# Autonomous floor scrubber: product brief

## Who needs it
Contract cleaners and the operators of shops, hospitals and warehouses. They lack night staff, and want hard floors scrubbed and dried during opening hours, among people.

## Cleaning
- At least 1,800 m² an hour on open floor, at no more than 1.25 m/s
- 50 L of fresh water; dirty water is kept apart, and the machine stops before it overflows
- 4.3 hours of light work, at 550 W, on one charge; recharged within 4 hours
- Brushes and squeegee blades changed without tools

## Getting about
- Passes an 800 mm doorway and turns round in a 900 mm aisle
- No taller than 1,250 mm, so that staff see over it
- No more than 170 kg dry
- Crosses 10 mm sills, and climbs 1 in 12 ramps when not cleaning

## Safety
- Notices feet, pallets and stair edges in time to stop
- Stops when it touches something
- Emergency stop to ISO 13850
- Holds itself on a ramp without power, yet one person can free it and push it away

## Fits our present dock
- Two 30 A charging pads, 81 mm apart, 250 mm above the floor, at the rear
- One self-closing 6 mm water coupling, rear centre, 690 mm up
- Charging contacts on the machine are dead when it is off the dock

## Business
- 1,500 machines a year
- Works cost of at most €8,000
- We build cleaning machines, with our own metalwork and plastics shops. Our machine for large hollow mouldings can't hold metal inserts during its cycle.

The designer's answer:

## What the brief means in numbers

At 1.25 m/s, 1,800 m²/h needs a path of 0.40 m. I take 0.53 m at 1.1 m/s, which gives 2,100 m²/h. Full, the robot weighs 150 + 50 = 200 kg, or 1,962 N. Refilled with its dirty water still aboard, it would weigh 242 kg and need 0.46 m to stop before any delay; the controller must bar that. Three cases size it:
- a 1 in 12 ramp: 1,962 / 12 = 163 N
- a sill struck by one wheel, which takes half the robot twice over: 1,962 N
- 0.15 bar of suction on the recovery tank

## A round body with a slot to see through

| Choice | Taken | Alternative, and why it loses |
|---|---|---|
| Plan | Round, axle through the middle | A 690 mm square has a 976 mm diagonal and jams in the aisle |
| Scrubbing | Three 190 mm discs | One 400 mm disc takes the front castor's place or, set behind it, strikes the axles' ends (278 mm apart) |
| Running gear | Rockers | Rigid castors: with the front one on a 10 mm sill, the driven wheels hang 4.5 mm clear |
| Scanning | Two scanners low down, a third on top | The top one alone misses legs close by; feet and an empty pallet (144 mm) lie below the 180 mm beams, so the lower depth camera must find them |
| Tanks | Their walls are the body's skin | Boxes behind 4 mm covers, with a 3.5 mm gap, lose 7.5 mm all round, some 4.5% of the volume |

The scanners look out about 180 mm above the floor, through a slot some 40 mm high between base and body. Only the neck and the suction hose cross it, so the brush motors must be flat.

## Keeping both drives on the floor

Each driven wheel shares a rocker with a rear castor. The body thus stands on the front castor and two pivots, without springs. I estimate the full robot's centre of mass 6 mm ahead of the axle. The pivots, 65 mm behind the axle, then carry 737 N each (1,962 × 214/285 / 2), and each driven wheel 468 N (113/178 of that).

Both driven wheels on a 10 mm sill turn their rockers by 4.5° against the body; the stops allow 5.6°.

The wheel's load acts 92 mm outside the rocker's face, so the sill blow bends the axle joint with 180 N m. The nut's 40 kN on a 36 mm collar keeps it shut to 235 N m (40 kN × 5.9 mm). At the tyre's outer edge the blow makes 230 N m, so 40 kN must be the least preload; the nut's torque has to be worked out. The tyre's middle lies between its bearings; with the load there, the outer 6002 takes 1,962 × 33/48.5 = 1,335 N, under half its static rating.

## What each axis needs and has

| Axis | Needs | Has |
|---|---|---|
| Wheel, scrubbing on the level | (39 N rolling + 30 squeegee + 60 brushes) / 2 × 0.075 m = 4.8 N m | 6 rated |
| Wheel, ramp | (163 + 39 rolling) / 2 × 0.075 = 7.6 N m | 18 peak |
| Wheels, both rear castors on a sill | 669 N × 0.927 / 2 × 0.075 = 23.3 N m | 18 peak |
| Brake, ramp | 163 / 2 × 0.075 = 6.1 N m | 12 |
| Brush | 95 N × 0.5 × 0.07 m = 3.3 N m | 4 rated |
| Deck lift | about 170 N | 500 rated |
| Squeegee lift | about 60 N | 500 rated |

The wheel motors are gearless outrunners inside the hubs, with the cable led through the hollow axle.

## Tools that float

Deck and squeegee each hang on four parallel 110 mm links. A self-locking actuator pushes each through a spring. At work the deck's spring is 29.6 mm short of its free length, and at 5.7 N/mm adds 169 N to the deck's weight: about 285 N on three brushes.

The half-round squeegee wipes 672 mm, 71 mm beyond the scrubbed path on each side. It hangs on a ball, so it trails through turns and rolls with the floor.

## Tanks, and how the pieces are made

Stainless tanks of 1.5 mm would weigh 12 kg/m²; polyethylene of 5.5 mm weighs 5.2. Blow moulds cost several times as much as rotational moulds, which 1,500 sets a year and the works cost don't bear. In return, sizes stray by 1%, so the tanks keep 3.5 mm to their neighbours, and their screws stand in slots or wide holes. Inserts go hot into closed bosses, since the machine holds none. Stays and ribs brace the recovery tank; whether it bears the 0.15 bar for years without creeping has to be calculated and tested.

| Pieces | Material | Process |
|---|---|---|
| Chassis plate (8 mm), lower plate and shelf (6), rocker sides (10), hangers, frame brackets | S235 | Laser, bent, welded in jigs; pivots reamed afterwards; powder coated |
| Posts, uprights | S235 tube | Sawn, drilled |
| Neck covers | DC01, 1.5 mm | Laser, rolled |
| Deck plate, carriers, links, swing arm | Stainless 304 | Laser, bent; they stay wet |
| Axle, wheel hub, hub cover | C45, S235, 6061 | Turned, drilled or milled |
| Swing pin, pitch screw | Stainless 303, brass | Turned from hexagon bar |
| Tanks | HDPE | Rotational moulding; cores drafted by 2° |
| Hood, lid | PP | Injection moulding |
| Bumper, bands, panels, console, pod | ABS | Injection moulding, 3 to 4 mm walls |
| Squeegee beam | PA6-GF30 | Injection moulding |
| Tyres, skirt, blades, gasket | NBR, NR, EPDM | Moulded or cut |

Motors, brakes, actuators, castors, battery, sensors, computer, drivers and hoses are bought.

## Power, stopping and cables

A 25.6 V, 100 Ah pack holds 2,560 Wh. A diode keeps the dock contacts dead off the dock.

The stop button, both bumper switches and a switch at each brake's hand release lie in one chain. It drops the contactor and the brakes, and so the robot can't drive with a brake held open. The brakes give 2 × 12 / 0.075 = 320 N, 1.6 m/s², so 1.1 m/s takes 0.38 m plus reaction; I allow 0.46 m. That leaves 0.07 s to react (0.08 / 1.1), to be tested, with wet tyres too; if it takes longer, 1.0 m/s leaves 0.15 s. Down a 1 in 12 ramp only (320 − 163) / 200 = 0.8 m/s² is left, so the controller must keep to 0.7 m/s there. Three floor sensors look 0.52 m ahead of the front castor: one in each driven wheel's track, and one in the castor's own.

The head's leads climb through a sealed conduit in the recovery tank. The deck's leads slide through grommets and arch above them.

## Assembly and service

Weld and coat the frame; pin on the rockers with their wheels; hang deck and squeegee; fit the vacuum motor; lower the fresh tank, then the recovery tank into it; slide in the battery from the right; fit electronics, hood, bands and panel; clip on the hoses.

The bumper's ball studs pull out of their sockets by hand, which opens the way to the brushes, which magnets hold. Thumb screws and hooks hold the blades.

## Check against the brief

| Target | Verdict |
|---|---|
| 1,800 m²/h, up to 1.25 m/s | Met: 2,100 at 1.1 m/s |
| 50 L fresh | Met only at full size: a tank 1% small holds 1.5 L less, so it must be drawn larger |
| Stops before overflow | Met: full switch at 42 L, 9 mm below the inlet; the float valve guards the vacuum motor |
| 4.3 h at 550 W | Not shown: it takes 92% of a new pack, and the 550 W is to be tested; a larger pack must allow for ageing |
| Recharge in 4 h | Met: 100 Ah / 30 A = 3.3 h, about 3.5 with the taper; the larger pack may hold 114 Ah at most |
| 800 mm door | Met: about 705 over the hoses |
| 900 mm aisle | Met: sweeps about 735 |
| 1,250 mm high | Met: 1,125 |
| 170 kg dry | 150 by estimate; to be weighed |
| 10 mm sill | Missed from a standstill, square on: the front castor needs 574 N of push (619 × 0.927), which leaves only 524 N on the driven wheels, so they slip; the rear castors need 23.3 N m, and the motors peak at 18. Larger castors must bring both within reach; their size and room have to be worked out, and the tyres' grip tested. With a run-up or at an angle, to be tested, as is the rubber skirt, which hangs 2 mm above the floor and must bend over the sill |
| 1 in 12 ramp | To be tested: peak torque is enough for short ramps (how short, at 7.6 N m against 6 rated, is to be worked out), but the skirt rubs at the ramp's foot, and must be softer if it catches |
| Feet, pallets, stair edges | Ahead, to be tested. Missed in reverse, as into the dock: floor sensors and depth cameras all face forward, so the rear needs its own |
| Stops at a touch | Missed at the sides, the rear and above the base, which have no switches; in front the chain opens after 2 mm, to be tested. Contact strips on the other three must open the same chain, yet stay unpressed at the dock, where the brakes would lock; at what heights they lie, and how far they widen the 705 mm over the hoses and the 735 mm sweep, has to be worked out |
| ISO 13850 | To be tested; the button still needs a yellow background, and the chain's performance level a calculation |
| Holds; can be freed and pushed | Holding is met, pushing only on the level: one keyed knob frees both brakes; about 40 N moves it with the tools up, and about 210 N if it died with them down (39 + 0.5 × 345). Freed on a ramp it would run off (163 N against 39), so a keyed lever within the pusher's reach, which brakes when let go, must replace the knob; how its cable passes the tanks has to be worked out |
| Tool-free brushes and blades | Met: magnets, thumb screws and hooks |
| Dock | Met in height and spacing: contacts 81 mm apart at 250, coupling at 690. It ends 30 mm short of them; the buyer must say if that suits |
| €8,000 | Not costed; rotational moulds, tanks as skin, springless rockers and a laser-cut frame serve it |

Trade-offs I accept, two of them only with the changes named:
- The recovery tank takes 42 L against 50 L of fresh water, so it may need emptying first.
- Some 80 to 90 mm beside a wall stays unscrubbed.
- The bumper's 12 mm can't absorb a hit at full speed; there the scanners and cameras protect. So the front low scanner must be safety-rated and open the stop chain itself, at a distance that shrinks with the speed, or the aisle's walls would stop every turn; whether one fits the 40 mm slot and the €8,000 has to be worked out.
- A pit between the three floor sensors' beams, where the rear castors run, is left to the depth cameras; two more sensors must look there. With sensors in the driven wheels' tracks alone, the front castor could drop into a pit that neither sees, so the third looks ahead of it from under the lower camera.
- At full power, about 890 W, the pack lasts some 2.9 hours.
- Hard acceleration would lift the front castor, so the controller keeps to 0.5 m/s².

## Open points

- The model that follows has none of these changes yet.
- All of them hold up its release: the castors, fresh tank and pack for the brief, the others because someone could be hurt.

design.py (build123d, millimetres) builds the pieces and their assembly, and ends with product, the parts list, where each made piece names the folder of its shop programs. Its other words: bodies: what moves as one, the first standing still; joins: how the copies of a body hold; joints: a tree, each at 0 in the pose drawn; stops: copies that meet at the end of a range; loops: pins that close a linkage; couples: gears, screws, belts and cables; followers: pushed along until they touch; rolls: how it runs on the floor; springs: their two ends; cables: drawn only; order: each copy with the way it comes from, and how far; show: about six seconds of the product at work; along: threaded on before the wire is fixed; slings: cloth or cord fast to two bodies; carries: the load of its use; yearly: how many are made in a year; spec: the ratings, loads, sizes and flows of such a product; drives: what moves each axis; tools: tool points with their payload. Part 1 of 5:

FILE: design.py
import math
from functools import cache

from build123d import *


# The front is -y and the robot's left is +x; a bearing is the angle from the front toward the left.

# ---- Skin
# Body sections: height, front, rear, half width
BODY = [(190, -330, 333, 331), (298, -331, 334, 331), (400, -333, 332, 330), (500, -335, 321, 327), (600, -335, 302, 322), (700, -329, 281, 314),
        (780, -323, 269, 307), (850, -319, 262, 303), (920, -306, 250, 296), (970, -280, 239, 285), (1010, -244, 227, 270), (1050, -195, 211, 249)]
# Hood rings: height at the front and at the rear, front, rear, half width, fullness
HOOD = [(870, 870, -324, 274, 318, 2.15), (905, 920, -321, 267, 314, 2.15), (941, 968, -311, 260, 306, 2.2), (975, 1012, -291, 252, 294, 2.3), (1010, 1052, -262, 242, 276, 2.5),
        (1042, 1088, -228, 226, 248, 2.85), (1066, 1111, -193, 200, 212, 3.1), (1085, 1117.5, -147, 174, 168, 2.9), (1100, 1120, -86, 152, 120, 2.6),
        (1113, 1121, -2, 132, 68, 2.3), (1121, 1121, 86, 114, 12, 2.0)]
# Base sections: height, front, half width, fullness of the front half. Its wall meets its shoulder in a crease that rises toward the rear
BASE, SHOULDER = [(15, 348, 348, 2.33), (180, 343, 343, 2.33)], [(10, 364, 396, 2.47), (180, 321.5, 321.5, 2.05)]

# ---- Tanks
TANK_WALL, TANK_EDGE, TANK_GAP, FRESH_COVE, RECOVERY_COVE = 5.5, 7, 3.5, 3, 2.7
TANK_FOOT, SHELF_TOP, TANK_TOP = 301, 600, 1040
# The tanks' sizes stray by 1% with their shrinkage: they keep 3.5 to their neighbours, and their screws stand in slots or wide holes
FRESH_SLOT, SUMP_HOLE, HOOD_HOLE, FACE_SLOT = (17, 10), 12, 9, (8.5, 6.5)
WIDE_WASHERS = {5: (5.3, 15, 2), 8: (8.4, 21, 4)}  # DIN 7349, thick enough to bridge a slot
CORE_DRAFT = 2  # on the bay and the shaft, which the fresh tank shrinks onto
INSERTS = {8: (14, 19, 15.5), 5: (10, 13, 10.5)}  # by thread: diameter and depth of the blind pocket, and the depth of its insert's thread
SEAM = [(-333, 744), (15, 867), (400, 876)]  # y, z of the joint between the tanks
SEAM_BEND, NEST_ROUND = 700, 9
CHIN_Z, CHIN_HALF, CHIN_LEAN, CHIN_BACK = 730, 147, 28, -215
POCKET_Z, POCKET_HALF, POCKET_KNEE, POCKET_BACK = 749, 163, 812, -245
WAIST_FROM, WAIST_SLOPE, WAIST_HALF, WAIST_LEAN = 675, 0.045, 222, 0.25  # the hollow in each flank
WAIST_BLEND = 22  # its crease is eased so that the mould draws off
SUMP_SIDE, SHAFT_SIDE = 165, 169  # their left walls
SUMP = [(20, -262, 25), (108, -262, 25), (108, -190, 24), (SUMP_SIDE, -134, 25), (SUMP_SIDE, 170, 25), (20, 170, 25)]  # it reaches under the chin, the tank's lowest place
SUMP_FLOOR, WELL_FLOOR, WELL_RAMP = 630, 614, (50, 86)  # the floor lies as high as the drain's bore, and dips only to give its socket a seat
FLOOR_RIBS, FLOOR_RIB = [(-88, -268), (15, -270), (118, -232)], (34, 26)  # y and right end; width and depth
SHAFT = [(16, -266), (112, -266), (112, -192), (SHAFT_SIDE, -136), (SHAFT_SIDE, 176), (-130, 176), (-130, -6), (16, -6)]  # the dry shaft through the fresh tank
BAY = [(235, -400), (235, 135), (130, 240), (-110, 240), (-262, 88), (-400, 88), (-400, -400)]
BAY_EDGE = (-143, -168)  # y of the service opening's left edge, below and above
HATCH, HATCH_CORNER = (-150, 132, -105, 105), 14  # the recovery tank's opening
SEAL_LINE, SEAL_CORNER = (-157, 150, -116, 116), 29  # the middle of its gasket
COLLAR_TOP, COLLAR_LAND = TANK_TOP + 20, 19  # the upstand that carries the gasket, and how far it reaches past it
DRAIN_Y, DRAIN_Z, SLEEVE_D, SOCKET_D, DRAIN_BORE, DRAIN_TAIL = 114, 648, 48, 38, 26, 122
INLET_Y, INLET_Z, PIPE_D = 78, 1003, 32
BASKET, BASKET_X = (64, 200, 130), -118
STANDPIPE, STANDPIPE_Z, CONDUIT, CONDUIT_Z = (-55, 66), (646, 1022), (-4, 158), (858, 1066)
# The dirty water trips the full switch at 981, which is 42 litres; the inlet's bore begins at 990, and the float's 12 g ball lifts at 981 and seats at 1008
FLOAT_BALL, FLOAT_SEAT, FLOAT_STEMS = 40, 1022, {"Level switch": 60, "Full switch": 71}
LOOM_CLIPS, LOOM_CLIP_D = [(-208, 75), (-208, -78)], 16
LOOM_WAYS = [(5.5 * (k % 3 - 1), 5.5 * (k // 3 - 1)) for k in range(9)] + [(10.5, 0)]  # where the ten leads lie in the conduit
STAYS, STAY_D = {"Front stay": [(-20, -153)], "Side stay": [(188, -35), (-195, -35)]}, 20  # rods that prop the top on the floor, beside the collar
FRESH_BOLTS, SUMP_BOLTS = [(170, -210), (-170, -210), (-215, 10), (198, -20)], [(64, -225), (128, -110), (50, 20), (135, 20)]
OUTLET, FRESH_LEVEL, DIRTY_LEVEL, PORT_D = (283, 45), (283, -25), (76, 162), 16
FILLER_Z, DOCK_PORT_Z, TANK_PADS = 828, 690, [(215, -135), (-215, -135), (0, 218)]

# ---- Covers
COVER_WALL, HOOD_WALL, SMALL_WALL, SEAM_GAP = 4, 3.5, 3, 1.5
PANEL_Z, PANEL_TURN = (299.5, 597), 22  # the service panel is centred this far to the right
PANEL_LEFT, PANEL_RIGHT = (-27, -58), (-27, -40)  # how far its ends lie ahead of the middle, below and above
PANEL_SCREWS, PANEL_LOW_SCREW, RECESS = (50, 0, -42.5, -78), (58, 335), (16, 2)
BAND_R, BAND_Z, BAND_SPLIT = 331.5, (203, 297.5), 54
BAND_SCREWS, BAND_SCREW_Z, BAND_BOSS = (67, 113, 160), 276, (88, -294)
SONAR, REAR_SONAR, CONTACT = (143, -277, 264), (140, 255), (173, 250)  # the rear ones
RELEASE, RELEASE_D, RELEASE_TURN = (152, 242), 30, 180  # the knob that frees the brakes: its bearing and height
FLOOR_SENSOR, FLOOR_WINDOW, GABLE_PEAK = (222, -233, 267), (13, 9.5), 274
FLOOR_SPOT = (250, -740, 0)  # its beam meets the floor in the tyre's track, 520 ahead of the front castor; the robot stops in 460
MIDDLE_SENSOR = (0, -327.5, 235)  # it looks as far ahead, in the front castor's track
SLOT_Z, SLIM_CAMERA, SLIM_BACK = 279, (90, 17.5, 25), -299.5
BASE_FOOT, BASE_SPLIT, BASE_NOTCH, SKIRT_STEP = 42, -70, (28, 117), 27
BUMPER_TOP, BUMPER_RISE, BUMPER_TRAVEL = 153, 0.02, 12
BUMPER_STUDS, BUMPER_SWITCHES, BUMPER_STOPS = [(88, -279), (150, -253)], [(119, -273)], (104, 190)
BUMPER_SPRING = (14.2, 1, 6, 38)  # diameter, wire, coils and free length: each presses with 9 N, and with 16 N at the end of the travel
SWITCH_D, SWITCH_NUT, SWITCH_SET, SWITCH_SPARE = 12, 6, 5, 3  # its two nuts set it by 5 each way, and its plunger has 3 to spare
SIDE_TOP, SIDE_BOSSES = (158, 162), [(208, -56), (208, 56), (262, 135)]
SIDE_TRAVEL, SIDE_SPRING, GUIDE_D, GUIDE_FLANGE, GUIDE_PLAY = BUMPER_TRAVEL + 1, (215, 104), 8, 1, 0.4  # the side covers yield with the bumper
TAB_SEAT = Plane((0, -317, 135), x_dir=(1, 0, 0), z_dir=(0, -0.03, 1))
NECK_R, NECK_ARC, NECK_HALF, NECK_REAR, NECK_SPLIT, NECK_Z, NECK_T, NECK_SCREW = 257, 38, 176, 183, -121, (148, 204), 1.5, 11.5
COVE_Z, COVE_REACH, COVE_R = 158.5, 19, 9  # the flared foot of the front neck
NECK_SIDE_SCREW, NECK_ARCH = 28, [(-28, 147), (-2, 173, 22), (22, 173, 22), (48, 147)]  # y, z of the arch in each flank of the neck
BRIM = [(-345, 893), (-286, 893, 300), (-150, 921, 400), (-28, 953, 40), (22, 1048, 40), (130, 1062, 20), (165, 1036, 40), (345, 1032)]  # y, z of the hood's lower edge
LID = [(0, -174), (204, -157, 6), (224, -152, 6), (235, -60, 200), (235, 60, 100), (226, 100, 10), (207, 102, 6), (198, 150, 30), (0, 180, 400),
       (-198, 150, 30), (-213, 60, 6), (-233, 34, 6), (-236, -62, 6), (-222, -72, 6), (-210, -156, 12)]
LID_GAP, RIB_FOOT = 2.5, COLLAR_TOP + 5
GASKET_HALF, GASKET_TOP, GASKET_FOOT, LIP_REACH, LIP_PRESS = 2.5, RIB_FOOT + 7, COLLAR_TOP + 1.5, 11, 0.9
LID_BRACES, BRACE_FOOT = (-60, 50), 1068
CORD_Y, CORD_EYE, EYE_DROP, CORD_ANCHOR, CORD_LOOP, CORD_SAG = -13, (-45, 1038), 12, HATCH[1] + 9.5, 6.3, 938
HINGE, HINGE_LUGS, HINGE_D, HINGE_HEEL, LID_OPEN = (246, 1050), (-42, 15), 5, 1, 90  # a plain hinge whose lugs show in two slots of the hood
HOOD_FEET = [(110, -155), (-110, -155), (45, 162), (-45, 162)]
FACE_R, FACE_Y, FACE_FLAT, FACE_BACK = 330, -322, -306, -268  # the camera panel
FACE = [(136, 751.5, 12), (160, 812, 60), (159, 915, 14)]
FACE_SCREWS, BAR_Z, BAR_SIZE = [(129, 882), (-129, 882), (110, 784), (-110, 784)], 903, (262, 12)
EYE_Z, EYE_Y, LOW_EYE_Z, LOW_EYE_Y = 837, -332, 769, FACE_FLAT + 3
POD = Plane((0, -262, 1010), x_dir=(1, 0, 0), z_dir=(0, -math.cos(math.radians(40)), math.sin(math.radians(40))))
POD_SIDE = [(-287, 931), (-316, 957), (-316, 1076), (-216, 1098), (-160, 1055), (-230, 931)]  # y, z
POD_NOSE = [(-290, 931), (-332, 968), (-322, 1008), (-306, 1019), (-250, 1019), (-250, 925)]
POD_FLANGE = [(66, -82, 12), (86, 82, 12)]
POD_SCREWS = [(58.5, -48), (69, 58)]
LIDAR_SEAT = Plane((0, -262, 1087.9), x_dir=(1, 0, 0), z_dir=(0, -22, 100))
POD_EYE_Z, POD_WINDOW = 1027, (26, 16)
HOOD_BUTTON = (195, 96, 20, 1122)  # the flat oval behind the lid: y, length, width and top
FINGER_WALL = (-245, -212, -66, 26, 1060)  # the finger recess goes on under the lid, up to this height
CONSOLE = Plane((0, 255, 1073), x_dir=(1, 0, 0), z_dir=(0, math.sin(math.radians(42)), math.cos(math.radians(42))))
CONSOLE_HALF, CONSOLE_FLAT, CONSOLE_ENDS, CONSOLE_DEPTH, CONSOLE_FALL = 178, 85, (-62, 80), 58, 15
CONSOLE_BOSSES, CONSOLE_POSTS = [(62, -30), (-62, -30)], [(72, 64), (-72, 64)]
SCREEN, SCREEN_AT, STOP_AT, POWER_AT = (108, 54), 26, (-135, -18), (120, 42)  # screen and on-off button
CUFF, CUFF_D, DRAIN_D = Plane((320, -13, 892), x_dir=(1, 0.2, 0), z_dir=(-17.4, 87, 166)), 42, 38
ELBOW_X, ELBOW_LEGS, TOOL_ELBOW_Z = -297, (62, 30), 174

# ---- Frame
CHASSIS_Z, CHASSIS_T, CHASSIS_R = 205, 8, 320
DECK_LEVEL = CHASSIS_Z + CHASSIS_T
LOWER_Z, LOWER_T, LOWER_R, LOWER_SHIFT, SHELF_T = 134, 6, 320, 10, 6  # the lower plate's front edge is set back for the bumper's travel
POST, POST_WALL, UPRIGHT, UPRIGHT_WALL, TOWER_T, PLATE_T = 40, 3, 30, 2.5, 4, 2
FOOT, FOOT_T, FOOT_Z, FOOT_PITCH = (100, 80), 8, 100, (80, 60)  # the castors' plate and its bolts
ROCKER_T, ROCKER_GAP, ROCKER_PIN_D, ROCKER_PIVOT = 10, 1.5, 16, (65, 102)  # the gap holds a bush's flange and 0.5 of play; the pivot by y and z
ROCKER_REACH, ROCKER_TOP, ROCKER_CORNER, ROCKER_CHIN, ROCKER_WEB_Y = 109, 124, 5, 84, 30  # its two upper corners are its stops
ROCKER_X = NECK_HALF - ROCKER_T - ROCKER_GAP - POST / 2
ROCKER_INSIDE = POST + 2 * ROCKER_GAP
CASTORS, POSTS = [(0, -248), (ROCKER_X, 150), (-ROCKER_X, 150)], [(0, -230), (ROCKER_X, ROCKER_PIVOT[0]), (-ROCKER_X, ROCKER_PIVOT[0])]
UPRIGHTS, TRAY_SCREW_Z = [(195, -160), (-195, -160), (195, 88), (-195, 88)], (410, 550)
BRACKET_T, BRACKET_W, BRACKET_FOOT, SHORT_HOLE = 3, 20, 25, 17
RIVET_NUT_D, STUD_GROMMET_D, STUD_GAP, STUD_HEX, WELD_GAP = 7, 10, 26, 2, 0.6
TAB_LONG, TAB_HIGH, TAB_PLAY = 36, 6, 0.3  # the tabs that locate the hangers
LOOM_HOLES, LOOM_WINDOW, LOOM_D = [(108, -164), (-108, -164), (44, -211), (-44, -211), (96, 152)], (14, 496), 35
EXHAUST, EXHAUST_D, SILENCER_TOP, VACUUM_EARS = (-96, 152), 40, 310, 84
EXHAUST_PORT = (-50, -42, 86)  # the vacuum motor's outlet: its axis by x and z from the motor's face, and its length
FAN_AT, FAN, FAN_DEEP, FAN_PITCH = (45, 227), 80, 38, 71.5
VENT, VENT_R, VENTS = (10, 38), 291, (22, 26, 30, 34, 38, 42, 46, 50, -21, -25, -48, -52, -56)  # the cooling air's outlets, by bearing
ARCH_Z = 300  # the top of the slack in the deck's cables and tubes
CABLE_CLIPS = [(1, -160, 287), (1, 88, 285), (-1, -160, 327), (-1, 88, 335), (-1, -160, 450)]  # side, y and z on the uprights
LIDARS = [(-169, -234), (188, 219)]

# ---- Running gear
WHEEL_D, TYRE_X, HUB_D, HUB_BORE = 150, (243, 293), 128, 112
AXLE_Z = WHEEL_D / 2
AXLE_END, AXLE_THREAD_END, AXLE_FLATS, INNER_BEARING, OUTER_BEARING, KEY_X, KEY_FLOOR = 139, 169, 17, 229, 279, 260, 6.5
STUB_D, AXLE_COLLAR, AXLE_FILLET, AXLE_RELIEF = 20, (36, 6), 2, 1
BRAKE_LEAD, BRAKE_R, BRAKE_END = 30, 45, 222
LEVER_X, LEVER_REACH, LEVER_SWING, LEVER_SWITCH_R = 204, 69, 8, 54  # the hand release of each brake, and the switch that it pushes open
HUB_RING = (108, 2)  # the O-ring between hub and cover
HUB_SCREW_R, BRAKE_SCREW_R, SNOUT_X, SNOUT_FLATS, SNOUT_FLAT_DEPTH = 60, 32, 208, 46, 8
CASTOR_D, CASTOR_TRAIL = 75, 28

LINK, LINK_T, LINK_Z, CARRIER_HALF, CARRIER_T, PIN_D = 110, 4, (135, 180), 60, 4, 10
LINK_GAP = 1.5  # a bush's flange and 0.5 of play
LINK_RISE = 20  # the raised links slope up from the hangers, so that they lie near level at work
LINK_REACH = math.sqrt(LINK ** 2 - LINK_RISE ** 2)
LINK_X = CARRIER_HALF + LINK_GAP
LINK_GRIP = CARRIER_T + LINK_GAP + LINK_T + 0.3
HANGER_X, HANGER_Y, HANGER_PITCH = LINK_X + LINK_T + LINK_GAP, -20, 28
TRUNNION_Z, TRUNNION_AHEAD, TRUNNION_D, ROD_END, EYE_TOP = 145, 24, 16, 239, 420
SPRING_D, SPRING_COILS, SPRING_LENGTH = 16, 16, ROD_END - TRUNNION_Z - 7.6
SPRING_WIRE = {"deck": (2.2, 94), "squeegee": (1.4, 100)}  # wire and free length: 5.7 and 0.8 N/mm
LIFTS = {"deck": -1, "squeegee": 1}  # which way the links point from the hangers
STROKE, FLOAT, DECK_DROP, SQUEEGEE_DROP = 75, 38, 40, 45  # a tool touches the floor at its drop
# At work both rods stand at 62: the brushes then bear 285 N and can rise 16 or sink 22, and the squeegee, on its rollers, can rise 24 or sink 14.
# The last 13 of the stroke take up wear.
BRUSHES, BRUSH_D, BRUSH_HEX, DECK_Z, DECK_T = [(170, -170), (-170, -170), (0, -70)], 190, 36, 88, 5
NOZZLES, CARRIER_SCREWS = [(105, -165), (-105, -165), (0, -2)], [(36, -146), (-36, -146), (36, -166), (-36, -166)]
BEAM_R, BEAM_INNER, BEAM_SHIFT, BEAM_Z, BLADE_Z, BLADE_T, STRAP_T = 335, 361, -58, (68, 105), (45, 102), 3, 1.5
HORN_INNER, HORN_SHIFT = 318.5, 14  # the beam's slim ends, which swing past the tyres
BLADE_TIPS, STRAP_TIPS, STRAP_SCREWS = {True: 38, False: 178}, {True: 52, False: 196}, {True: (8, 25, 41), False: (8, 23, 38)}  # rear and front
STRAP_Z, STRAP_SCREW_Z, STRAP_HOLE, NOTCH, NOTCHES = (69, 102), 86, 6, (5, 12), range(-40, 41, 10)
HOOK_Z, HOOK_ANGLE, HOOK_FLAT, HOOK_LONG, HOOK_NOTCH = 90, 115, 4, 6, (0.5, 7)  # the rear strap's ends hook into the beam
KNOBS, SPIGOT_Y, SPIGOT_HEIGHT, TIP_ROLLERS = [(120, 296), (-120, 296)], 319, 32, [(313, 99), (-313, 99)]
ARM_T, ARM_HALF, SWING_Y, SWING, STOP_R = 5, 50, 70, 15, 34
ARM_GAP, SWING_SEAT, SWING_BALL, PITCH_PLAY, ROLL = 6, 30, 26, 0.25, 2  # the arm hangs on a ball, and rolls within the pitch screw's play
BLADE_FLEX, ROLLER_D, TIP_STUD_D = 3, 50, 5  # the rollers land when the blades have bent so far
ROLLER_SET = (-2, 8)  # how far they can be set down and up in their slots, as the blades wear
ROLLER = (258, BLADE_Z[0] + BLADE_FLEX + ROLLER_D / 2)
ARM_TOP = BEAM_Z[1] + ARM_T

# ---- Electrics and water, each box by centre, length, width and height
BATTERY, BATTERY_POSTS = ((0, -18), 340, 176, 255), [(-140, -76), (-140, -28)]
CHASSIS_UNITS = {"Pump": ((245, 0), 60, 120, 58), "Water valve": ((232, -118), 34, 44, 56), "Strainer": ((238, 130), 44, 44, 62),
                 "Contactor": ((-250, -96), 44, 56, 70), "Main fuse": ((-250, -6), 36, 60, 34), "Converter": ((-205, 160), 56, 64, 30),
                 "Charge diode": ((-115, 225), 40, 50, 22)}
TRAY_Y, TRAY_T = -175, 3
TRAY_UNITS = {"Computer": ((-93, 505), 150, 110, 48), "Traction driver": ((118, 335), 100, 80, 32), "Brush driver": ((-118, 335), 100, 80, 32),
              "Drive fuses": ((-118, 412), 80, 44, 30)}
BOARD_AT, BOARD_SIZE, BOARD_INSET, PLUG_INSET, BOARD_T, STANDOFF = (110, 496), (148, 100), 5, 6, 1.6, 10
LIGHT_BOARD, LIGHT_SCREW, LIGHT_Y, LIGHT_ROW, LIGHT_PLUG = (210, 22), 98, -288, 8, 84


def sin(a):
    return math.sin(math.radians(a))


def cos(a):
    return math.cos(math.radians(a))


def polar(r, bearing):
    return r * sin(bearing), -r * cos(bearing)


def eased(rows, count):
    """So many rows at even steps, on smooth curves through the given ones."""
    last, out = len(rows) - 1, []
    rates = [[(b - a) / (min(k + 1, last) - max(k - 1, 0)) for a, b in zip(rows[max(k - 1, 0)], rows[min(k + 1, last)])] for k in range(last + 1)]
    for i in range(count):
        k = min(int(s := i * last / (count - 1)), last - 1)
        t = s - k
        out.append([(1 + 2 * t) * (1 - t) ** 2 * a + t * (1 - t) ** 2 * p + t * t * (3 - 2 * t) * b + t * t * (t - 1) * q for a, b, p, q in zip(rows[k], rows[k + 1], rates[k], rates[k + 1])])
    return out


def oval(z_front, z_rear, front, rear, half, full_front=2.0, full_rear=2.0, count=32):
    """Points round one section, from the rear; fullness 2 is an ellipse, more is squarer."""
    points, long = [], (rear - front) / 2
    for k in range(count):
        s, c = sin(360 * k / count), cos(360 * k / count)
        n = full_rear if c > 0 else full_front
        r = (abs(s) ** n + abs(c) ** n) ** (-1 / n)
        points.append(Vector(-half * r * s, front + long * (1 + r * c), z_front + (z_rear - z_front) * (1 + r * c) / 2))
    return points


def lofted(rings, inset):
    """The smooth solid through rings of points, set in by inset square to its surface."""
    wires, last = [], len(rings) - 1
    for k, ring in enumerate(rings):
        points = []
        for i, p in enumerate(ring):
            out = (ring[(i + 1) % len(ring)] - ring[i - 1]).cross(rings[min(k + 1, last)][i] - rings[max(k - 1, 0)][i]).normalized()
            points.append(p - out * inset)
        if k in (0, last):
            level = sum(p.Z for p in points) / len(points) - (inset / 2 if k == 0 else 0)
            points = [Vector(p.X, p.Y, level) for p in points]
        wires.append(Wire([Edge.make_spline(points, periodic=True, parameters=list(range(len(points) + 1)))]))
    return Solid.make_loft(wires)


@cache
def body_skin(inset=0.0):
    return lofted([oval(z, z, front, rear, half) for z, front, rear, half in BODY], inset)


@cache
def hood_skin(inset=0.0):
    return lofted([oval(*row, row[-1]) for row in eased(HOOD, 21)], inset)


@cache
def base_skin(inset=0.0):
    wall, shoulder = (lofted([oval(z, z, -front, half, half, full) for z, front, half, full in rows], inset) for rows in (BASE, SHOULDER))
    return one(wall & shoulder)


def block(x0, x1, y0, y1, z0, z1):
    return Solid.make_box(x1 - x0, y1 - y0, z1 - z0, Plane((x0, y0, z0)))


def rod(d, z0, z1, at=Plane.XY):
    return Solid.make_cylinder(d / 2, z1 - z0, at.offset(z0))


def outline(points, grow=0.0):
    """A face in XY through corners (x, y) or (x, y, radius), counter-clockwise, grown outward by grow."""
    corners, radii = [], []
    for a, b, c in zip(points[-1:] + points[:-1], points, points[1:] + points[:1]):
        u, v = (Vector(b[:2]) - Vector(a[:2])).normalized(), (Vector(c[:2]) - Vector(b[:2])).normalized()
        corners.append(Vector(b[:2]) + Vector(u.Y + v.Y, -u.X - v.X) * (grow / (1 + u.dot(v))))
        radii.append(b[2] + math.copysign(1, u.cross(v).Z) * grow if len(b) > 2 else 0)
    face = Face(Wire.make_polygon(corners))
    for corner, radius in zip(corners, radii):
        if radius > 0:
            face = face.fillet_2d(radius, [face.vertices().sort_by_distance(corner)[0]])
    return face


def oblong(x0, x1, y0, y1, r, grow=0.0):
    return outline([(x0, y0, r), (x1, y0, r), (x1, y1, r), (x0, y1, r)], grow)


def both_sides(points):
    """A whole outline from its half on +x."""
    return points + [(-p[0], *p[1:]) for p in reversed(points) if p[0]]


def prism(face, start, end, plane=Plane.XY):
    return Solid.extrude(plane.offset(start) * face, plane.z_dir * (end - start))


def taper(low, high, start, end, plane=Plane.XY):
    return Solid.make_loft([(plane.offset(start) * low).outer_wire(), (plane.offset(end) * high).outer_wire()], ruled=True)


def one(shape):
    return max(shape.solids(), key=lambda s: s.volume)


def rims(solid, keep=lambda e: True):
    """The sharp edges of a solid."""
    faces = {}
    for face in solid.faces():
        for edge in face.edges():
            faces.setdefault(edge, []).append(face)
    return [e for e, f in faces.items() if len(f) == 2 and keep(e) and f[0].normal_at(e @ 0.5).dot(f[1].normal_at(e @ 0.5)) < cos(3)]


def rounded(solid, radius, keep=lambda e: True):
    solid = one(solid)
    return one(solid.fillet(radius, rims(solid, keep)))


def facing(point, way, across=None):
    way = Vector(way).normalized()
    across = Vector(across) if across else Vector(1, 0, 0) if abs(way.Z) > 0.95 else Vector(0, 0, 1).cross(way)
    return Plane(point, x_dir=across - way * across.dot(way), z_dir=way)


def flipped(plane):
    return Plane(plane.origin, x_dir=plane.x_dir, z_dir=-plane.z_dir)


def up(spots, z):
    return [facing((x, y, z), (0, 0, 1)) for x, y in spots]


def down(spots, z):
    return [facing((x, y, z), (0, 0, -1)) for x, y in spots]


def mirrored(spots):
    return [(side * x, *rest) for x, *rest in spots for side in (1, -1)]


def radial(r, bearing, z):
    return facing((*polar(r, bearing), z), (*polar(1, bearing), 0))


def met(solid, start, way):
    """The tangent plane where a ray from outside first meets a solid."""
    point, normal = min(solid.find_intersection_points(Axis(start, way)), key=lambda hit: (hit[0] - Vector(start)).length)
    return facing(point, normal)


@cache
def on_body(bearing, z):
    return met(body_skin(), (*polar(500, bearing), z), (*polar(-1, bearing), 0))


def bores(d, places, depth, clear=3):
    """Holes of one size that go in from the given faces."""
    return [rod(d, -depth, clear, place) for place in places]


def cone(d0, d1, z0, z1, at=Plane.XY):
    return Solid.make_cone(d0 / 2, d1 / 2, z1 - z0, at.offset(z0))


def turned(points):
    """A solid of revolution about Z from corners (radius, z)."""
    return Solid.revolve(Plane.XZ * outline(points), 360, Axis.Z)


def sector(start, end):
    return prism(outline([(0, 0), *(polar(700, start + (end - start) * k / 4) for k in range(5))]), 0, 700)


def slot(width, height, x=0.0, y=0.0, r=None, grow=0.0):
    return oblong(x - width / 2, x + width / 2, y - height / 2, y + height / 2, r or min(width, height) / 2 - 0.5, grow)


def along_y(face, y0, y1):
    return prism(face, -y1, -y0, Plane.XZ)


def taper_y(rear, front, y_rear, y_front):
    return taper(rear, front, -y_rear, -y_front, Plane.XZ)


# ---------------------------------------------------------------- tanks
@cache
def above_seam(inset):
    """All that lies above the joint between the tanks, with the chin under the camera panel."""
    front, knee, rear = SEAM
    slope = prism(outline([front, (*knee, SEAM_BEND), rear, (rear[0], 1200), (front[0], 1200)], -inset), -400, 400, Plane.YZ)
    lean = 100 * sin(CHIN_LEAN) / cos(CHIN_LEAN)
    chin = prism(outline(both_sides([(CHIN_HALF, CHIN_Z), (CHIN_HALF + lean, CHIN_Z + 100)]), -inset), -CHIN_BACK + inset, -front[0] - inset, Plane.XZ)
    chin = rounded(chin, NEST_ROUND - inset, lambda e: e.center().Y > front[0] + 20 and e.center().Z < CHIN_Z + 80)
    return rounded(slope.fuse(chin), NEST_ROUND + TANK_GAP + 1 + inset, lambda e: abs(e.center().X) < 250 and front[0] + 20 < e.center().Y < knee[0] and e.center().Z < knee[1])


def well(sizes, corner, grow, z0, z1):
    return prism(oblong(*sizes, corner, grow), z0, z1)


def floor_rib(y, end, inset):
    """A channel in the recovery tank's floor that stiffens it against the vacuum; the water runs along it into the sump."""
    (wide, deep), start, seat, lean = FLOOR_RIB, SUMP[0][0] - 24, met(above_seam(0), (-100, y, 500), (0, 0, 1)), 4
    z, foot, crest = seat.origin.Z, wide / 2 + lean, wide / 2 - lean
    rise = -crest * seat.z_dir.Y / seat.z_dir.Z
    section = outline([(y - foot, z - deep), (y + foot, z - deep), (y + crest, z + deep + rise), (y - crest, z + deep - rise)], inset)
    ends = outline([(end - 2 * lean, z - 2 * deep), (start + 2 * lean, z - 2 * deep), (start - 2 * lean, z + 2 * deep), (end + 2 * lean, z + 2 * deep)], inset)
    return rounded(prism(section, -400, 400, Plane.YZ) & along_y(ends, -400, 400), 10 + inset, lambda e: e.center().Z > z - deep)


def collar(inset):
    wall = taper(*(oblong(*SEAL_LINE, SEAL_CORNER, COLLAR_LAND + lean - inset) for lean in (1.5, 0)), TANK_TOP - 10 - inset, COLLAR_TOP - inset)
    return rounded(wall, RECOVERY_COVE if inset else TANK_EDGE, lambda e: e.center().Z > TANK_TOP)


@cache
def recovery_form(inset):
    floor = outline([(-400, SUMP_FLOOR), (WELL_RAMP[0], SUMP_FLOOR, 20), (WELL_RAMP[1], WELL_FLOOR, 20), (400, WELL_FLOOR), (400, 950), (-400, 950)], -inset)
    sump = rounded(prism(outline(SUMP, -inset), SHELF_TOP, 1000) & prism(floor, -400, 400, Plane.YZ), 10 - inset, lambda e: e.center().Z < 700)
    around = sump.bounding_box()
    below = rounded(above_seam(inset).fuse(sump), 6 + inset, lambda e: around.min.X - 1 < e.center().X < around.max.X + 1 and around.min.Y - 1 < e.center().Y < around.max.Y + 1)
    side = [(POCKET_HALF - 24, POCKET_Z, 14), (POCKET_HALF, POCKET_KNEE, 60), (POCKET_HALF, 1200)]
    pocket = prism(outline(both_sides(side), inset), -POCKET_BACK - inset, 400, Plane.XZ)
    pocket = rounded(pocket, 8 + inset, lambda e: e.center().Y > POCKET_BACK - 1 and e.center().Z < 1150)
    form = (body_skin(inset) & below & block(-400, 400, -400, 400, 0, TANK_TOP - inset)).cut(pocket, *(floor_rib(y, end, inset) for y, end in FLOOR_RIBS))
    return rounded(rounded(form, RECOVERY_COVE if inset else TANK_EDGE).fuse(collar(inset)), 4 + inset, lambda e: e.center().Z > TANK_TOP - 10)


def drafted(plan, grow, z0, z1, way):
    """A core with the plan's size at the shelf; way is +1 if it is drawn out upward, -1 if downward."""
    return taper(*(outline([corner[:2] for corner in plan], grow + way * (z - SHELF_TOP) * sin(CORE_DRAFT)) for z in (z0, z1)), z0, z1)


def bay_core(grow):
    return drafted(BAY, grow, 200, SHELF_TOP + grow, -1) & block(-400 - grow, 400, -400 - grow, 400, 100, 700)


def bay_mouth(grow):
    low, high = BAY_EDGE
    lean = (high - low) / (SHELF_TOP - TANK_FOOT)
    return prism(outline([(-400, 200), (low + lean * (200 - TANK_FOOT), 200), (high, SHELF_TOP), (-400, SHELF_TOP)], grow), 0, 400, Plane.YZ) & block(0, 400, -400 - grow, 0, 200, 700)


@cache
def waisted_skin(inset=0.0):
    """The body with the hollow in each flank."""
    def sunk(p):
        rise = max(0, p.Z - WAIST_FROM)
        share = min(1, max(0, (WAIST_HALF - rise * WAIST_LEAN - abs(p.Y)) / WAIST_BLEND))
        return p - Vector(p.X, p.Y).normalized() * rise * WAIST_SLOPE * share
    return lofted([[sunk(p) for p in oval(z, z, front, rear, half, count=96)] for z, front, rear, half in BODY], inset)


@cache
def fresh_form(inset):
    bay = bay_core(inset)
    inside = lambda e: abs(e.center().X) < 390 and e.center().Y > -390
    bay = one(bay.fuse(bay_mouth(inset)))
    upright = rims(bay, lambda e: inside(e) and abs((e % 0).Z) > 0.9)
    tips = [e for e in upright if abs(e.center().X) > 230 and e.center().Y < 115]
    bay = rounded(bay.fillet(16 - inset, tips), 40 + inset, lambda e: inside(e) and abs((e % 0).Z) > 0.9)
    bay = rounded(bay, 18 + inset, lambda e: inside(e) and e.center().Z > SHELF_TOP - 1)
    bay = rounded(bay.fuse(block(-400 - inset, 400, -400 - inset, 400, 100, TANK_FOOT + inset)), 9 - inset, lambda e: inside(e) and e.center().Y < 390 and abs(e.center().Z - TANK_FOOT - inset) < 1)
    shaft = drafted(SHAFT, inset, 500, 1000, 1)
    shaft = rounded(shaft, 20 - inset, lambda e: any((e.center() - (*SHAFT[k], 750)).length < 25 for k in (2, -1)))
    shaft = rounded(shaft, 29 + inset, lambda e: abs((e % 0).Z) > 0.9)
    return rounded(waisted_skin(inset).cut(bay).cut(above_seam(-TANK_GAP - inset)).cut(shaft), FRESH_COVE if inset else TANK_EDGE)


def at_drain(x):
    return facing((x, DRAIN_Y, DRAIN_Z), (1, 0, 0))


def at_inlet(x):
    return facing((x, INLET_Y, INLET_Z), (-1, 0, 0))


def clip_seats():
    """Where the hose clips are screwed to the fresh tank: drain, suction above, suction below."""
    return [met(waisted_skin(), (*polar(500, b), z), (*polar(-1, b), 0)) for b, z in ((75, 701), (-111, 833))] + [on_body(-111, 665)]


def holder_seat():
    return on_body(97, 1006)


def hinge_screws():
    return up([(HINGE[0] - 30, sum(HINGE_LUGS) / 2 + y) for y in (-14, 14)], TANK_TOP)


def face_seats():
    return [facing((x, POCKET_BACK, z), (0, -1, 0)) for x, z in FACE_SCREWS]


def pad_seats():
    return [flipped(met(above_seam(-TANK_GAP), (x, y, 500), (0, 0, 1))) for x, y in TANK_PADS]


def fresh_inserts():
    """The faces that take inserts, by thread."""
    return {8: down(FRESH_BOLTS, SHELF_TOP), 5: clip_seats()}


def recovery_inserts():
    return {8: down(SUMP_BOLTS, SUMP_FLOOR), 5: face_seats() + up(HOOD_FEET + LOOM_CLIPS, TANK_TOP) + hinge_screws() + [holder_seat()]}


def domed(r, length, flare=0.0):
    """An insert, its pocket or the boss round that, which goes in from z = 0."""
    foot = [(r, -flare), (r + 3 * flare, flare), (0, flare)] if flare else [(r, 0), (0, 0)]
    return turned([(0, -length), (r, -length, r - 0.5), *foot])


def with_inserts(form, inserts, inset):
    """The melt closes over a pin of the mould at each insert's place, and so makes a blind boss that no water passes."""
    pockets = []
    for size, seats in inserts.items():
        d, length, _ = INSERTS[size]
        pockets += [at.offset(-inset) * domed(d / 2 + inset, length, 1.2) if inset else at.offset(1) * domed(d / 2, length + 1) for at in seats]
    return one(form(inset).cut(*pockets))


def fresh_holes():
    """Diameter, faces and depth of what is drilled after moulding."""
    return [(8, pad_seats(), 9), (PORT_D, down([OUTLET, FRESH_LEVEL], TANK_FOOT) + [on_body(180, DOCK_PORT_Z)], 10), (50, [on_body(180, FILLER_Z)], 12), (SLEEVE_D, [at_drain(306)], 141)]


def recovery_holes():
    return [(PORT_D, up([DIRTY_LEVEL], TANK_TOP), 10), (SOCKET_D, [at_drain(SUMP_SIDE)], 10), (PIPE_D, [at_inlet(-268)], 44), (PIPE_D, up([CONDUIT], TANK_TOP), 10),
            (STAY_D, up(sum(STAYS.values(), []), TANK_TOP), 9), (PIPE_D, down([CONDUIT], 864), 16), (40, down([STANDPIPE], 858), 20), (5, up([(CORD_ANCHOR, CORD_Y)], COLLAR_TOP), 9)]


def make_fresh_tank():
    """It holds 50 litres below the filler."""
    with BuildPart() as tank:
        add(with_inserts(fresh_form, fresh_inserts(), 0))
        add(with_inserts(fresh_form, fresh_inserts(), TANK_WALL), mode=Mode.SUBTRACT)
        add([hole for d, places, depth in fresh_holes() for hole in bores(d, places, depth)], mode=Mode.SUBTRACT)
    return tank.part


def make_recovery_tank():
    """It holds 42 litres below the inlet, and all of it falls toward the sump."""
    with BuildPart() as tank:
        add(with_inserts(recovery_form, recovery_inserts(), 0))
        add(with_inserts(recovery_form, recovery_inserts(), TANK_WALL), mode=Mode.SUBTRACT)
        add([well(HATCH, HATCH_CORNER, 0, COLLAR_TOP - 8, COLLAR_TOP + 1)] + [hole for d, places, depth in recovery_holes() for hole in bores(d, places, depth)], mode=Mode.SUBTRACT)
    return tank.part


def make_pipe(d, wall, length, mitre=0):
    with BuildPart() as pipe:
        with BuildSketch():
            Circle(d / 2)
            if wall:
                Circle(d / 2 - wall, mode=Mode.SUBTRACT)
        extrude(amount=length + d)
        split(bisect_by=Plane((0, 0, length), z_dir=(sin(mitre), 0, cos(mitre))), keep=Keep.BOTTOM)
    return pipe.part


PIPES = {"Drain sleeve": (SLEEVE_D, 3, 117.5, 25), "Inlet pipe": (PIPE_D, 3, 124, 0), "Loom conduit": (PIPE_D, 3, CONDUIT_Z[1] - CONDUIT_Z[0], 0), "Standpipe": (40, 3, STANDPIPE_Z[1] - STANDPIPE_Z[0], 0),
         "Front stay": (STAY_D, 0, 227.5, 19.5), "Side stay": (STAY_D, 0, 188.5, 14.6), "Tank post": (SUMP_HOLE + 6, 3, SUMP_FLOOR - SHELF_TOP, 0)}  # diameter, wall, length and mitre


# ---------------------------------------------------------------- service panel and sensor band
@cache
def view_dent(inset):
    """The recess that clears the lower depth camera's view."""
    floor, mouth = [(31, 268), (45, 296), (33, 351)], [(45, 250), (74, 296), (48, 379)]
    return rounded(taper_y(outline(both_sides(floor), inset / 2), outline(both_sides(mouth), inset / 2), -316 + inset, -340 + inset), 3 + inset, lambda e: e.center().Y > -335 + inset)


@cache
def panel_form(inset):
    return one(body_skin(inset).cut(view_dent(inset)))


def panel_reach():
    """All that lies ahead of the service panel's two ends."""
    (low, high), (z0, z1) = PANEL_LEFT, PANEL_Z
    left = outline([(-500, 200), (low, 200), (low, z0), (low - 15.5, 480, 900), (high, z1 + 0.5, 26), (high - 45, z1 + 1.5), (high - 46, 700), (-500, 700)])
    right = outline([(-500, 200), (PANEL_RIGHT[0], 200), (PANEL_RIGHT[0], z0 - 1), (PANEL_RIGHT[1], z1 + 1), (PANEL_RIGHT[1], 700), (-500, 700)])
    return Rot(0, 0, -PANEL_TURN) * one(prism(left, 0, 500, Plane.YZ).fuse(prism(right, -500, 0, Plane.YZ)))


def panel_screws():
    seats = [on_body(b, SHELF_TOP - SHELF_T - SHORT_HOLE) for b in PANEL_SCREWS] + [on_body(*PANEL_LOW_SCREW)]
    return [facing(at.origin, (at.z_dir.X, at.z_dir.Y, 0)) for at in seats]


def recessed(places):
    """A counterbore and a clearance hole for each M5 cover screw."""
    return [(RECESS[0], places, RECESS[1]), (6.5, places, 8)]


def drilled(holes):
    return [hole for d, places, depth in holes for hole in bores(d, places, depth)]


def make_service_panel(holes=True):
    with BuildPart() as panel:
        add(panel_form(0) & block(-400, 400, -400, 400, *PANEL_Z) & panel_reach())
        add(panel_form(COVER_WALL), mode=Mode.SUBTRACT)
        if holes:
            add(drilled(recessed(panel_screws())), mode=Mode.SUBTRACT)
    return panel.part


def band_ring(inset):
    z0, r = BAND_Z[0], BAND_R - inset
    return turned([(0, 170), (r - 22, 170), (r, z0 + 6 + inset / 3, 14 - inset), (r, 330), (0, 330)]).rotate(Axis.Z, 90)


@cache
def front_band_form(inset):
    x, y, z = SONAR
    ovals = [Pos(x, z) * Face(Wire([Edge.make_ellipse(a + inset, b + inset)])) for a, b in ((11, 10.5), (38, 26))]
    horn = taper_y(*ovals, y + inset, y - 42)
    roof = [(148, 208), (272, 208), (228, GABLE_PEAK), (217, GABLE_PEAK)]
    gable = taper_y(outline(roof, inset - 1.5), outline(roof, inset + 1.5), -170, -320)
    gable = gable.cut(turned([(0, 190), (BAND_R + 6.6 - inset, 190), (BAND_R - 26.4 - inset, 300), (0, 300)]).rotate(Axis.Z, 90), rod(200, -60, -inset, floor_sensors()[0]))
    dent = view_dent(inset).cut(taper_y(slot(124, 40, 0, SLOT_Z + 2, 14, -inset), slot(104, 26, 0, SLOT_Z + 2, 10, -inset), -308, -328 + inset))
    niche = taper(slot(18, 19, r=2, grow=inset), slot(22, 23, r=2, grow=inset), -inset, 20 - inset, floor_sensors()[-1])
    return one(band_ring(inset).cut(dent, horn, horn.mirror(Plane.YZ), gable, gable.mirror(Plane.YZ), niche))


def floor_sensors():
    """The facets in the peaks of the two gables and in the niche under the lower camera, each looking along its sensor's beam."""
    places = zip(mirrored([FLOOR_SENSOR]) + [MIDDLE_SENSOR], mirrored([FLOOR_SPOT]) + [(0, *FLOOR_SPOT[1:])])
    return [facing(at, Vector(spot) - Vector(at)) for at, spot in places]


def boss(at, length, d=8.5):
    """A drafted screw boss whose free end is the plane given."""
    return cone(d + length / 50, d, -length, 0, at)


def pilot(at, depth, d=3.5):
    return cone(d - depth / 54, d, -depth, 0.5, at)


def band_bosses():
    return [facing((x, y, BAND_SCREW_Z), (0, 1, 0)) for x, y in mirrored([BAND_BOSS])]


def make_front_band(holes=True):
    with BuildPart() as band:
        add(front_band_form(0) & block(-400, 400, -400, 0, *BAND_Z) & sector(0.1 - BAND_SPLIT, BAND_SPLIT - 0.1))
        add(front_band_form(SMALL_WALL), mode=Mode.SUBTRACT)
        add([boss(at, 30) & band_ring(1) for at in band_bosses()])
        add([pilot(at, 30) & band_ring(SMALL_WALL - 0.3) for at in band_bosses()], mode=Mode.SUBTRACT)
        add(taper_y(slot(84, 16, 0, SLOT_Z), slot(84, 16, 0, SLOT_Z, grow=0.3), -310, -335), mode=Mode.SUBTRACT)
        add(bores(16, [facing(p, (0, -1, 0)) for p in mirrored([SONAR])], 6), mode=Mode.SUBTRACT)
        if holes:
            add(bores(9, floor_sensors(), 4), mode=Mode.SUBTRACT)
    return band.part


def band_screws(side):
    return [radial(BAND_R, side * b, BAND_SCREW_Z) for b in BAND_SCREWS]


def side_band_holes(side):
    release = [(RELEASE_D + 0.5, [radial(BAND_R, *RELEASE)], 8)] if side > 0 else []
    return [(16, [radial(BAND_R, side * REAR_SONAR[0], REAR_SONAR[1])], 8), (9, [radial(BAND_R, side * CONTACT[0], CONTACT[1])], 8), *release]


def side_band_reach(side):
    return sector(*sorted((side * (BAND_SPLIT + 0.1), side * 179.9)))


def make_side_band(side, holes=True):
    with BuildPart() as band:
        add(band_ring(0).rotate(Axis.Z, 180) & block(-400, 400, -400, 400, *BAND_Z) & side_band_reach(side))
        add(band_ring(COVER_WALL).rotate(Axis.Z, 180), mode=Mode.SUBTRACT)
        if holes:
            add(drilled(recessed(band_screws(side)) + side_band_holes(side)), mode=Mode.SUBTRACT)
    return band.part


# ---------------------------------------------------------------- bumper, side covers and skirt
def neck_plan(grow, splay=0.0):
    """The neck's outline in plan, from its inside."""
    apex = -NECK_R / cos(NECK_ARC)
    return outline(both_sides([(0, apex, NECK_R), (NECK_HALF, apex + NECK_HALF * sin(NECK_ARC) / cos(NECK_ARC), 20), (NECK_HALF + splay, NECK_REAR, 20)]), grow)


@cache
def bumper_form(inset):
    top = [(-400, 0), (100, 0), (100, BUMPER_TOP + 430 * BUMPER_RISE), (-400, BUMPER_TOP - 70 * BUMPER_RISE)]
    form = rounded(base_skin(inset) & prism(outline(top, -inset), -400, 400, Plane.YZ), 8 - inset, lambda e: e.center().Z > 140 and e.center().Y < 60)
    step = taper_y(slot(92, 60, 0, 165.6, 6, inset), slot(128, 63, 0, 165.3, 6, inset), -297 + inset, -357 + inset)
    grip = taper_y(outline(both_sides([(26, 77, 3), (31, 93, 3)]), inset), outline(both_sides([(34, 72, 3), (41, 98, 3)]), inset), -326 + inset, -350 + inset)
    return one(form.cut(step, grip))


def base_plan(inset):
    (z0, _, foot, full), (z1, _, top, _) = BASE
    half = foot + (top - foot) * (BASE_FOOT - z0) / (z1 - z0)
    points = oval(0, 0, inset - half, half - inset, half - inset, full)
    return Face(Wire([Edge.make_spline(points, periodic=True, parameters=list(range(len(points) + 1)))]))


def base_strip(outer, inner, z0, z1, rear):
    return prism(base_plan(outer).cut(base_plan(inner)).face(), z0, z1) & block(-400, 400, -400, rear, 0, 200)


def bumper_reach():
    return one(block(-450, 450, -450, BASE_SPLIT - 0.5, -50, 260).cut(prism(Pos(0, -BUMPER_TRAVEL) * neck_plan(NECK_T + 2.5, 8), 100, 300)))


def bumper_seats(spots):
    """The fronts of the brackets that carry the bumper's studs or switches."""
    return [facing((x, y, LOWER_Z - SHORT_HOLE), (0, 1, 0)) for x, y in mirrored(spots)]


def bumper_stops():
    """Ribs that land on the lower plate's edge at the end of the travel, and so lead a blow into the frame."""
    z, edge = LOWER_Z + LOWER_T / 2, rod(2 * LOWER_R, 100, 170, up([(0, LOWER_SHIFT - BUMPER_TRAVEL)], 0)[0])
    return [taper_y(slot(2.2, 19, x, z), slot(3.6, 21, x, z), -240, -345).cut(edge) & base_skin(1) for x, in mirrored(zip(BUMPER_STOPS))]


def tab_screws():
    return [facing(TAB_SEAT.from_local_coords((x, 0, -COVER_WALL - 0.25)), -TAB_SEAT.z_dir) for x in (12, -12)]


def make_bumper(holes=True):
    with BuildPart() as bumper:
        add(bumper_form(0) & block(-400, 400, -400, 0, BASE_FOOT - 11, 200) & bumper_reach())
        add(bumper_form(COVER_WALL), mode=Mode.SUBTRACT)
        add(block(-400, 400, -400, 0, 0, BASE_FOOT).cut(base_skin(COVER_WALL / 2 - 0.2)), mode=Mode.SUBTRACT)  # tongue for the skirt
        ends = [at.offset(-STUD_GAP) for at in bumper_seats(BUMPER_STUDS + BUMPER_SWITCHES)]
        add([boss(at, 50) & base_skin(1) for at in ends] + bumper_stops())
        add([pilot(at, 45) & base_skin(COVER_WALL - 0.3) for at in ends], mode=Mode.SUBTRACT)
        if holes:
            add(bores(3.2, tab_screws(), 6), mode=Mode.SUBTRACT)
    return bumper.part

def make_pull_tab():
    with BuildPart() as tab:
        add(rounded(taper(slot(44, 20, r=5), slot(43, 19, r=4.5), 0, 8), 2, lambda e: e.center().Z > 7))
        add(taper(slot(40, 16, r=3), slot(39, 15, r=2.5), -1, 6), mode=Mode.SUBTRACT)
        add([cone(6, 6.4, 0, 6.5, at) for at in up([(12, 0), (-12, 0)], 0)])
        add(bores(2.3, down([(12, 0), (-12, 0)], 0), 6.3), mode=Mode.SUBTRACT)
    return tab.part


def make_neck_cove():
    foot, wall = (prism(neck_plan(NECK_T + reach), COVE_Z, COVE_Z + high) for reach, high in ((COVE_REACH, 1.5), (1.1, COVE_R + 2)))
    with BuildPart() as cove:
        add(rounded(foot.fuse(wall), COVE_R, lambda e: abs(e.center().Z - COVE_Z - 1.5) < 0.1 and wall.distance_to(e @ 0.5) < 0.1))
        add([prism(neck_plan(NECK_T + 0.1), 100, 200), block(-300, 300, NECK_SPLIT, 300, 100, 200)], mode=Mode.SUBTRACT)
    return cove.part


def make_skirt():
    end = BASE_SPLIT + 4
    with BuildPart() as skirt:
        add(base_strip(0.6, 3.6, 2, SKIRT_STEP, end))
        add(base_strip(0.3, 5.6, SKIRT_STEP, BASE_FOOT - 0.3, end - 5))
        add(base_strip(-3.5, 2, 2, BASE_FOOT - 0.3, end) & block(-400, 400, end - 22, 0, 0, 70))
        add(base_strip(-3.5, -0.2, BASE_FOOT - 0.3, 66, end) & block(-400, 400, end - 22, 0, 0, 70))
        add(base_strip(1.9, 3.8, BASE_FOOT - 11.5, BASE_FOOT, end + 1), mode=Mode.SUBTRACT)  # groove for the bumper's tongue
    return skirt.part


@cache
def side_cover_form(inset):
    low, high = SIDE_TOP
    top = [(-200, 0), (400, 0), (400, high), (-22, high, 60), (-48, low, 60), (-200, low)]
    return rounded(base_skin(inset) & prism(outline(top, -inset), 100, 400, Plane.YZ), 9 - inset, lambda e: e.center().Z > 150 and e.center().X > 110 and e.center().Y > -190)


def side_cover_reach():
    """All that lies above the side cover's lower edge."""
    y, z = BASE_NOTCH
    return prism(outline([(-300, BASE_FOOT), (y - 2, BASE_FOOT, 5), (y, z, 9), (400, z + 1), (400, 300), (-300, 300)]), 0, 500, Plane.YZ)


def side_cover_plan():
    inner, front = NECK_HALF + NECK_T + 2, BASE_SPLIT + SEAM_GAP / 2
    plan = [(inner, front), (400, front), (400, 330), (262, 282), (222, 240, 12), (222, 196, 15), (inner, 180, 5)]
    return taper(outline(plan, 0.7), outline(plan, -0.7), 30, 170)


def make_side_cover(side):
    with BuildPart() as cover:
        add(side_cover_form(0) & side_cover_reach() & side_cover_plan())
        add(side_cover_form(COVER_WALL), mode=Mode.SUBTRACT)
        seats = down(SIDE_BOSSES, LOWER_Z + LOWER_T + GUIDE_FLANGE)
        add([boss(at, 24) & side_cover_form(1) for at in seats])
        x, y = SIDE_SPRING  # a ribbed lug reaches down through the lower plate, and the spring presses on it
        for wide, long, ahead in ((16, 2.2, 1.25), (2, 10, 6)):
            add(taper(*(slot(wide, long, x, y - ahead, 0.4, grow) for grow in (0, 0.35)), LOWER_Z - 5, SIDE_TOP[1] + 2) & side_cover_form(1))
        add([pilot(at, 24) & side_cover_form(COVER_WALL - 0.3) for at in seats], mode=Mode.SUBTRACT)
        if side < 0:
            mirror(about=Plane.YZ, mode=Mode.REPLACE)
    return cover.part


# ---------------------------------------------------------------- hood and lid
@cache
def hood_form(inset):
    finger = taper(oblong(-320, -225, -56, 16, 8, inset), oblong(-320, -215, -70, 30, 8, inset), 1048 - inset, 1100)
    y, long, wide, top = HOOD_BUTTON
    button = rounded(taper(*(slot(long, wide, 0, y, grow=lean - inset) for lean in (1, 0)), 1095, top - inset), 4 - inset, lambda e: e.center().Z > 1110)
    return one(hood_skin(inset).fuse(button).cut(finger))


def hood_reach():
    """All that lies above the brim and above the camera panel."""
    above = prism(outline(BRIM + [(345, 1250), (-345, 1250)]), -400, 400, Plane.YZ)
    half, top, r = FACE[-1]
    return one(above.cut(along_y(outline(both_sides([(half + 4, 860), (half + 2, top + 2, r + 2)])), -400, -200)))


def foot_well(x, y):
    return taper(slot(24, 24, x, y, 1), slot(30, 30, x, y, 1), TANK_TOP + HOOD_WALL, 1135)


def pod_screws():
    return [met(hood_skin(), POD.from_local_coords((x, y, 100)), -POD.z_dir) for x, y in mirrored(POD_SCREWS)]


def console_seats():
    """Flat seats inside the hood for the screws of the console."""
    return [facing(met(hood_skin(), CONSOLE.from_local_coords((x, y, 100)), -CONSOLE.z_dir).origin - CONSOLE.z_dir * 6, -CONSOLE.z_dir) for x, y in CONSOLE_BOSSES]


def hood_holes():
    looms = [met(hood_skin(), at.from_local_coords((x, y, 100)), -at.z_dir) for at, x, y in ((POD, 0, -10), (CONSOLE, 0, -25))]
    return [(5.5, pod_screws(), 8), (4.5, console_seats(), 10), (20, looms, 9), (36, [stop_seat().offset(-3)], 44)]


def lid_opening():
    return prism(outline([(x + 2.5 * (x > 220), *rest) for x, *rest in LID], LID_GAP), 1000, 1150)


def hinge_slots():
    """The open lid leans past centre with its lugs on their floors; the cord, taut there, takes a push."""
    return [block(200, 290, y - 2.6, y + 2.6, HINGE[1] - HINGE_HEEL, 1150) for y in HINGE_LUGS]


def make_hood(holes=True):
    with BuildPart() as hood:
        add(hood_form(0) & hood_reach())
        add(hood_form(HOOD_WALL), mode=Mode.SUBTRACT)
        add([lid_opening().cut(block(*FINGER_WALL[:4], 990, FINGER_WALL[4])), *hinge_slots()], mode=Mode.SUBTRACT)
        for x, y in HOOD_FEET:  # feet that stand on the recovery tank
            out = math.copysign(2.5, y)
            add(taper(slot(23, 26, x, y + out, 1), slot(29, 32.5, x, y + out, 1), TANK_TOP, 1135) & hood_skin(1))
            add([foot_well(x, y), rod(HOOD_HOLE, 1030, 1050, up([(x, y)], 0)[0])], mode=Mode.SUBTRACT)
        add([cone(24, 11, -5, 0, at) & hood_skin(1) for at in console_seats()])
        if holes:
            add(drilled(hood_holes()), mode=Mode.SUBTRACT)
    return hood.part


def at_hinge(y):
    return facing((HINGE[0], y, HINGE[1]), (0, 1, 0))


def cord_eye():
    return facing((CORD_EYE[0], CORD_Y + 2.2, CORD_EYE[1]), (0, 1, 0))
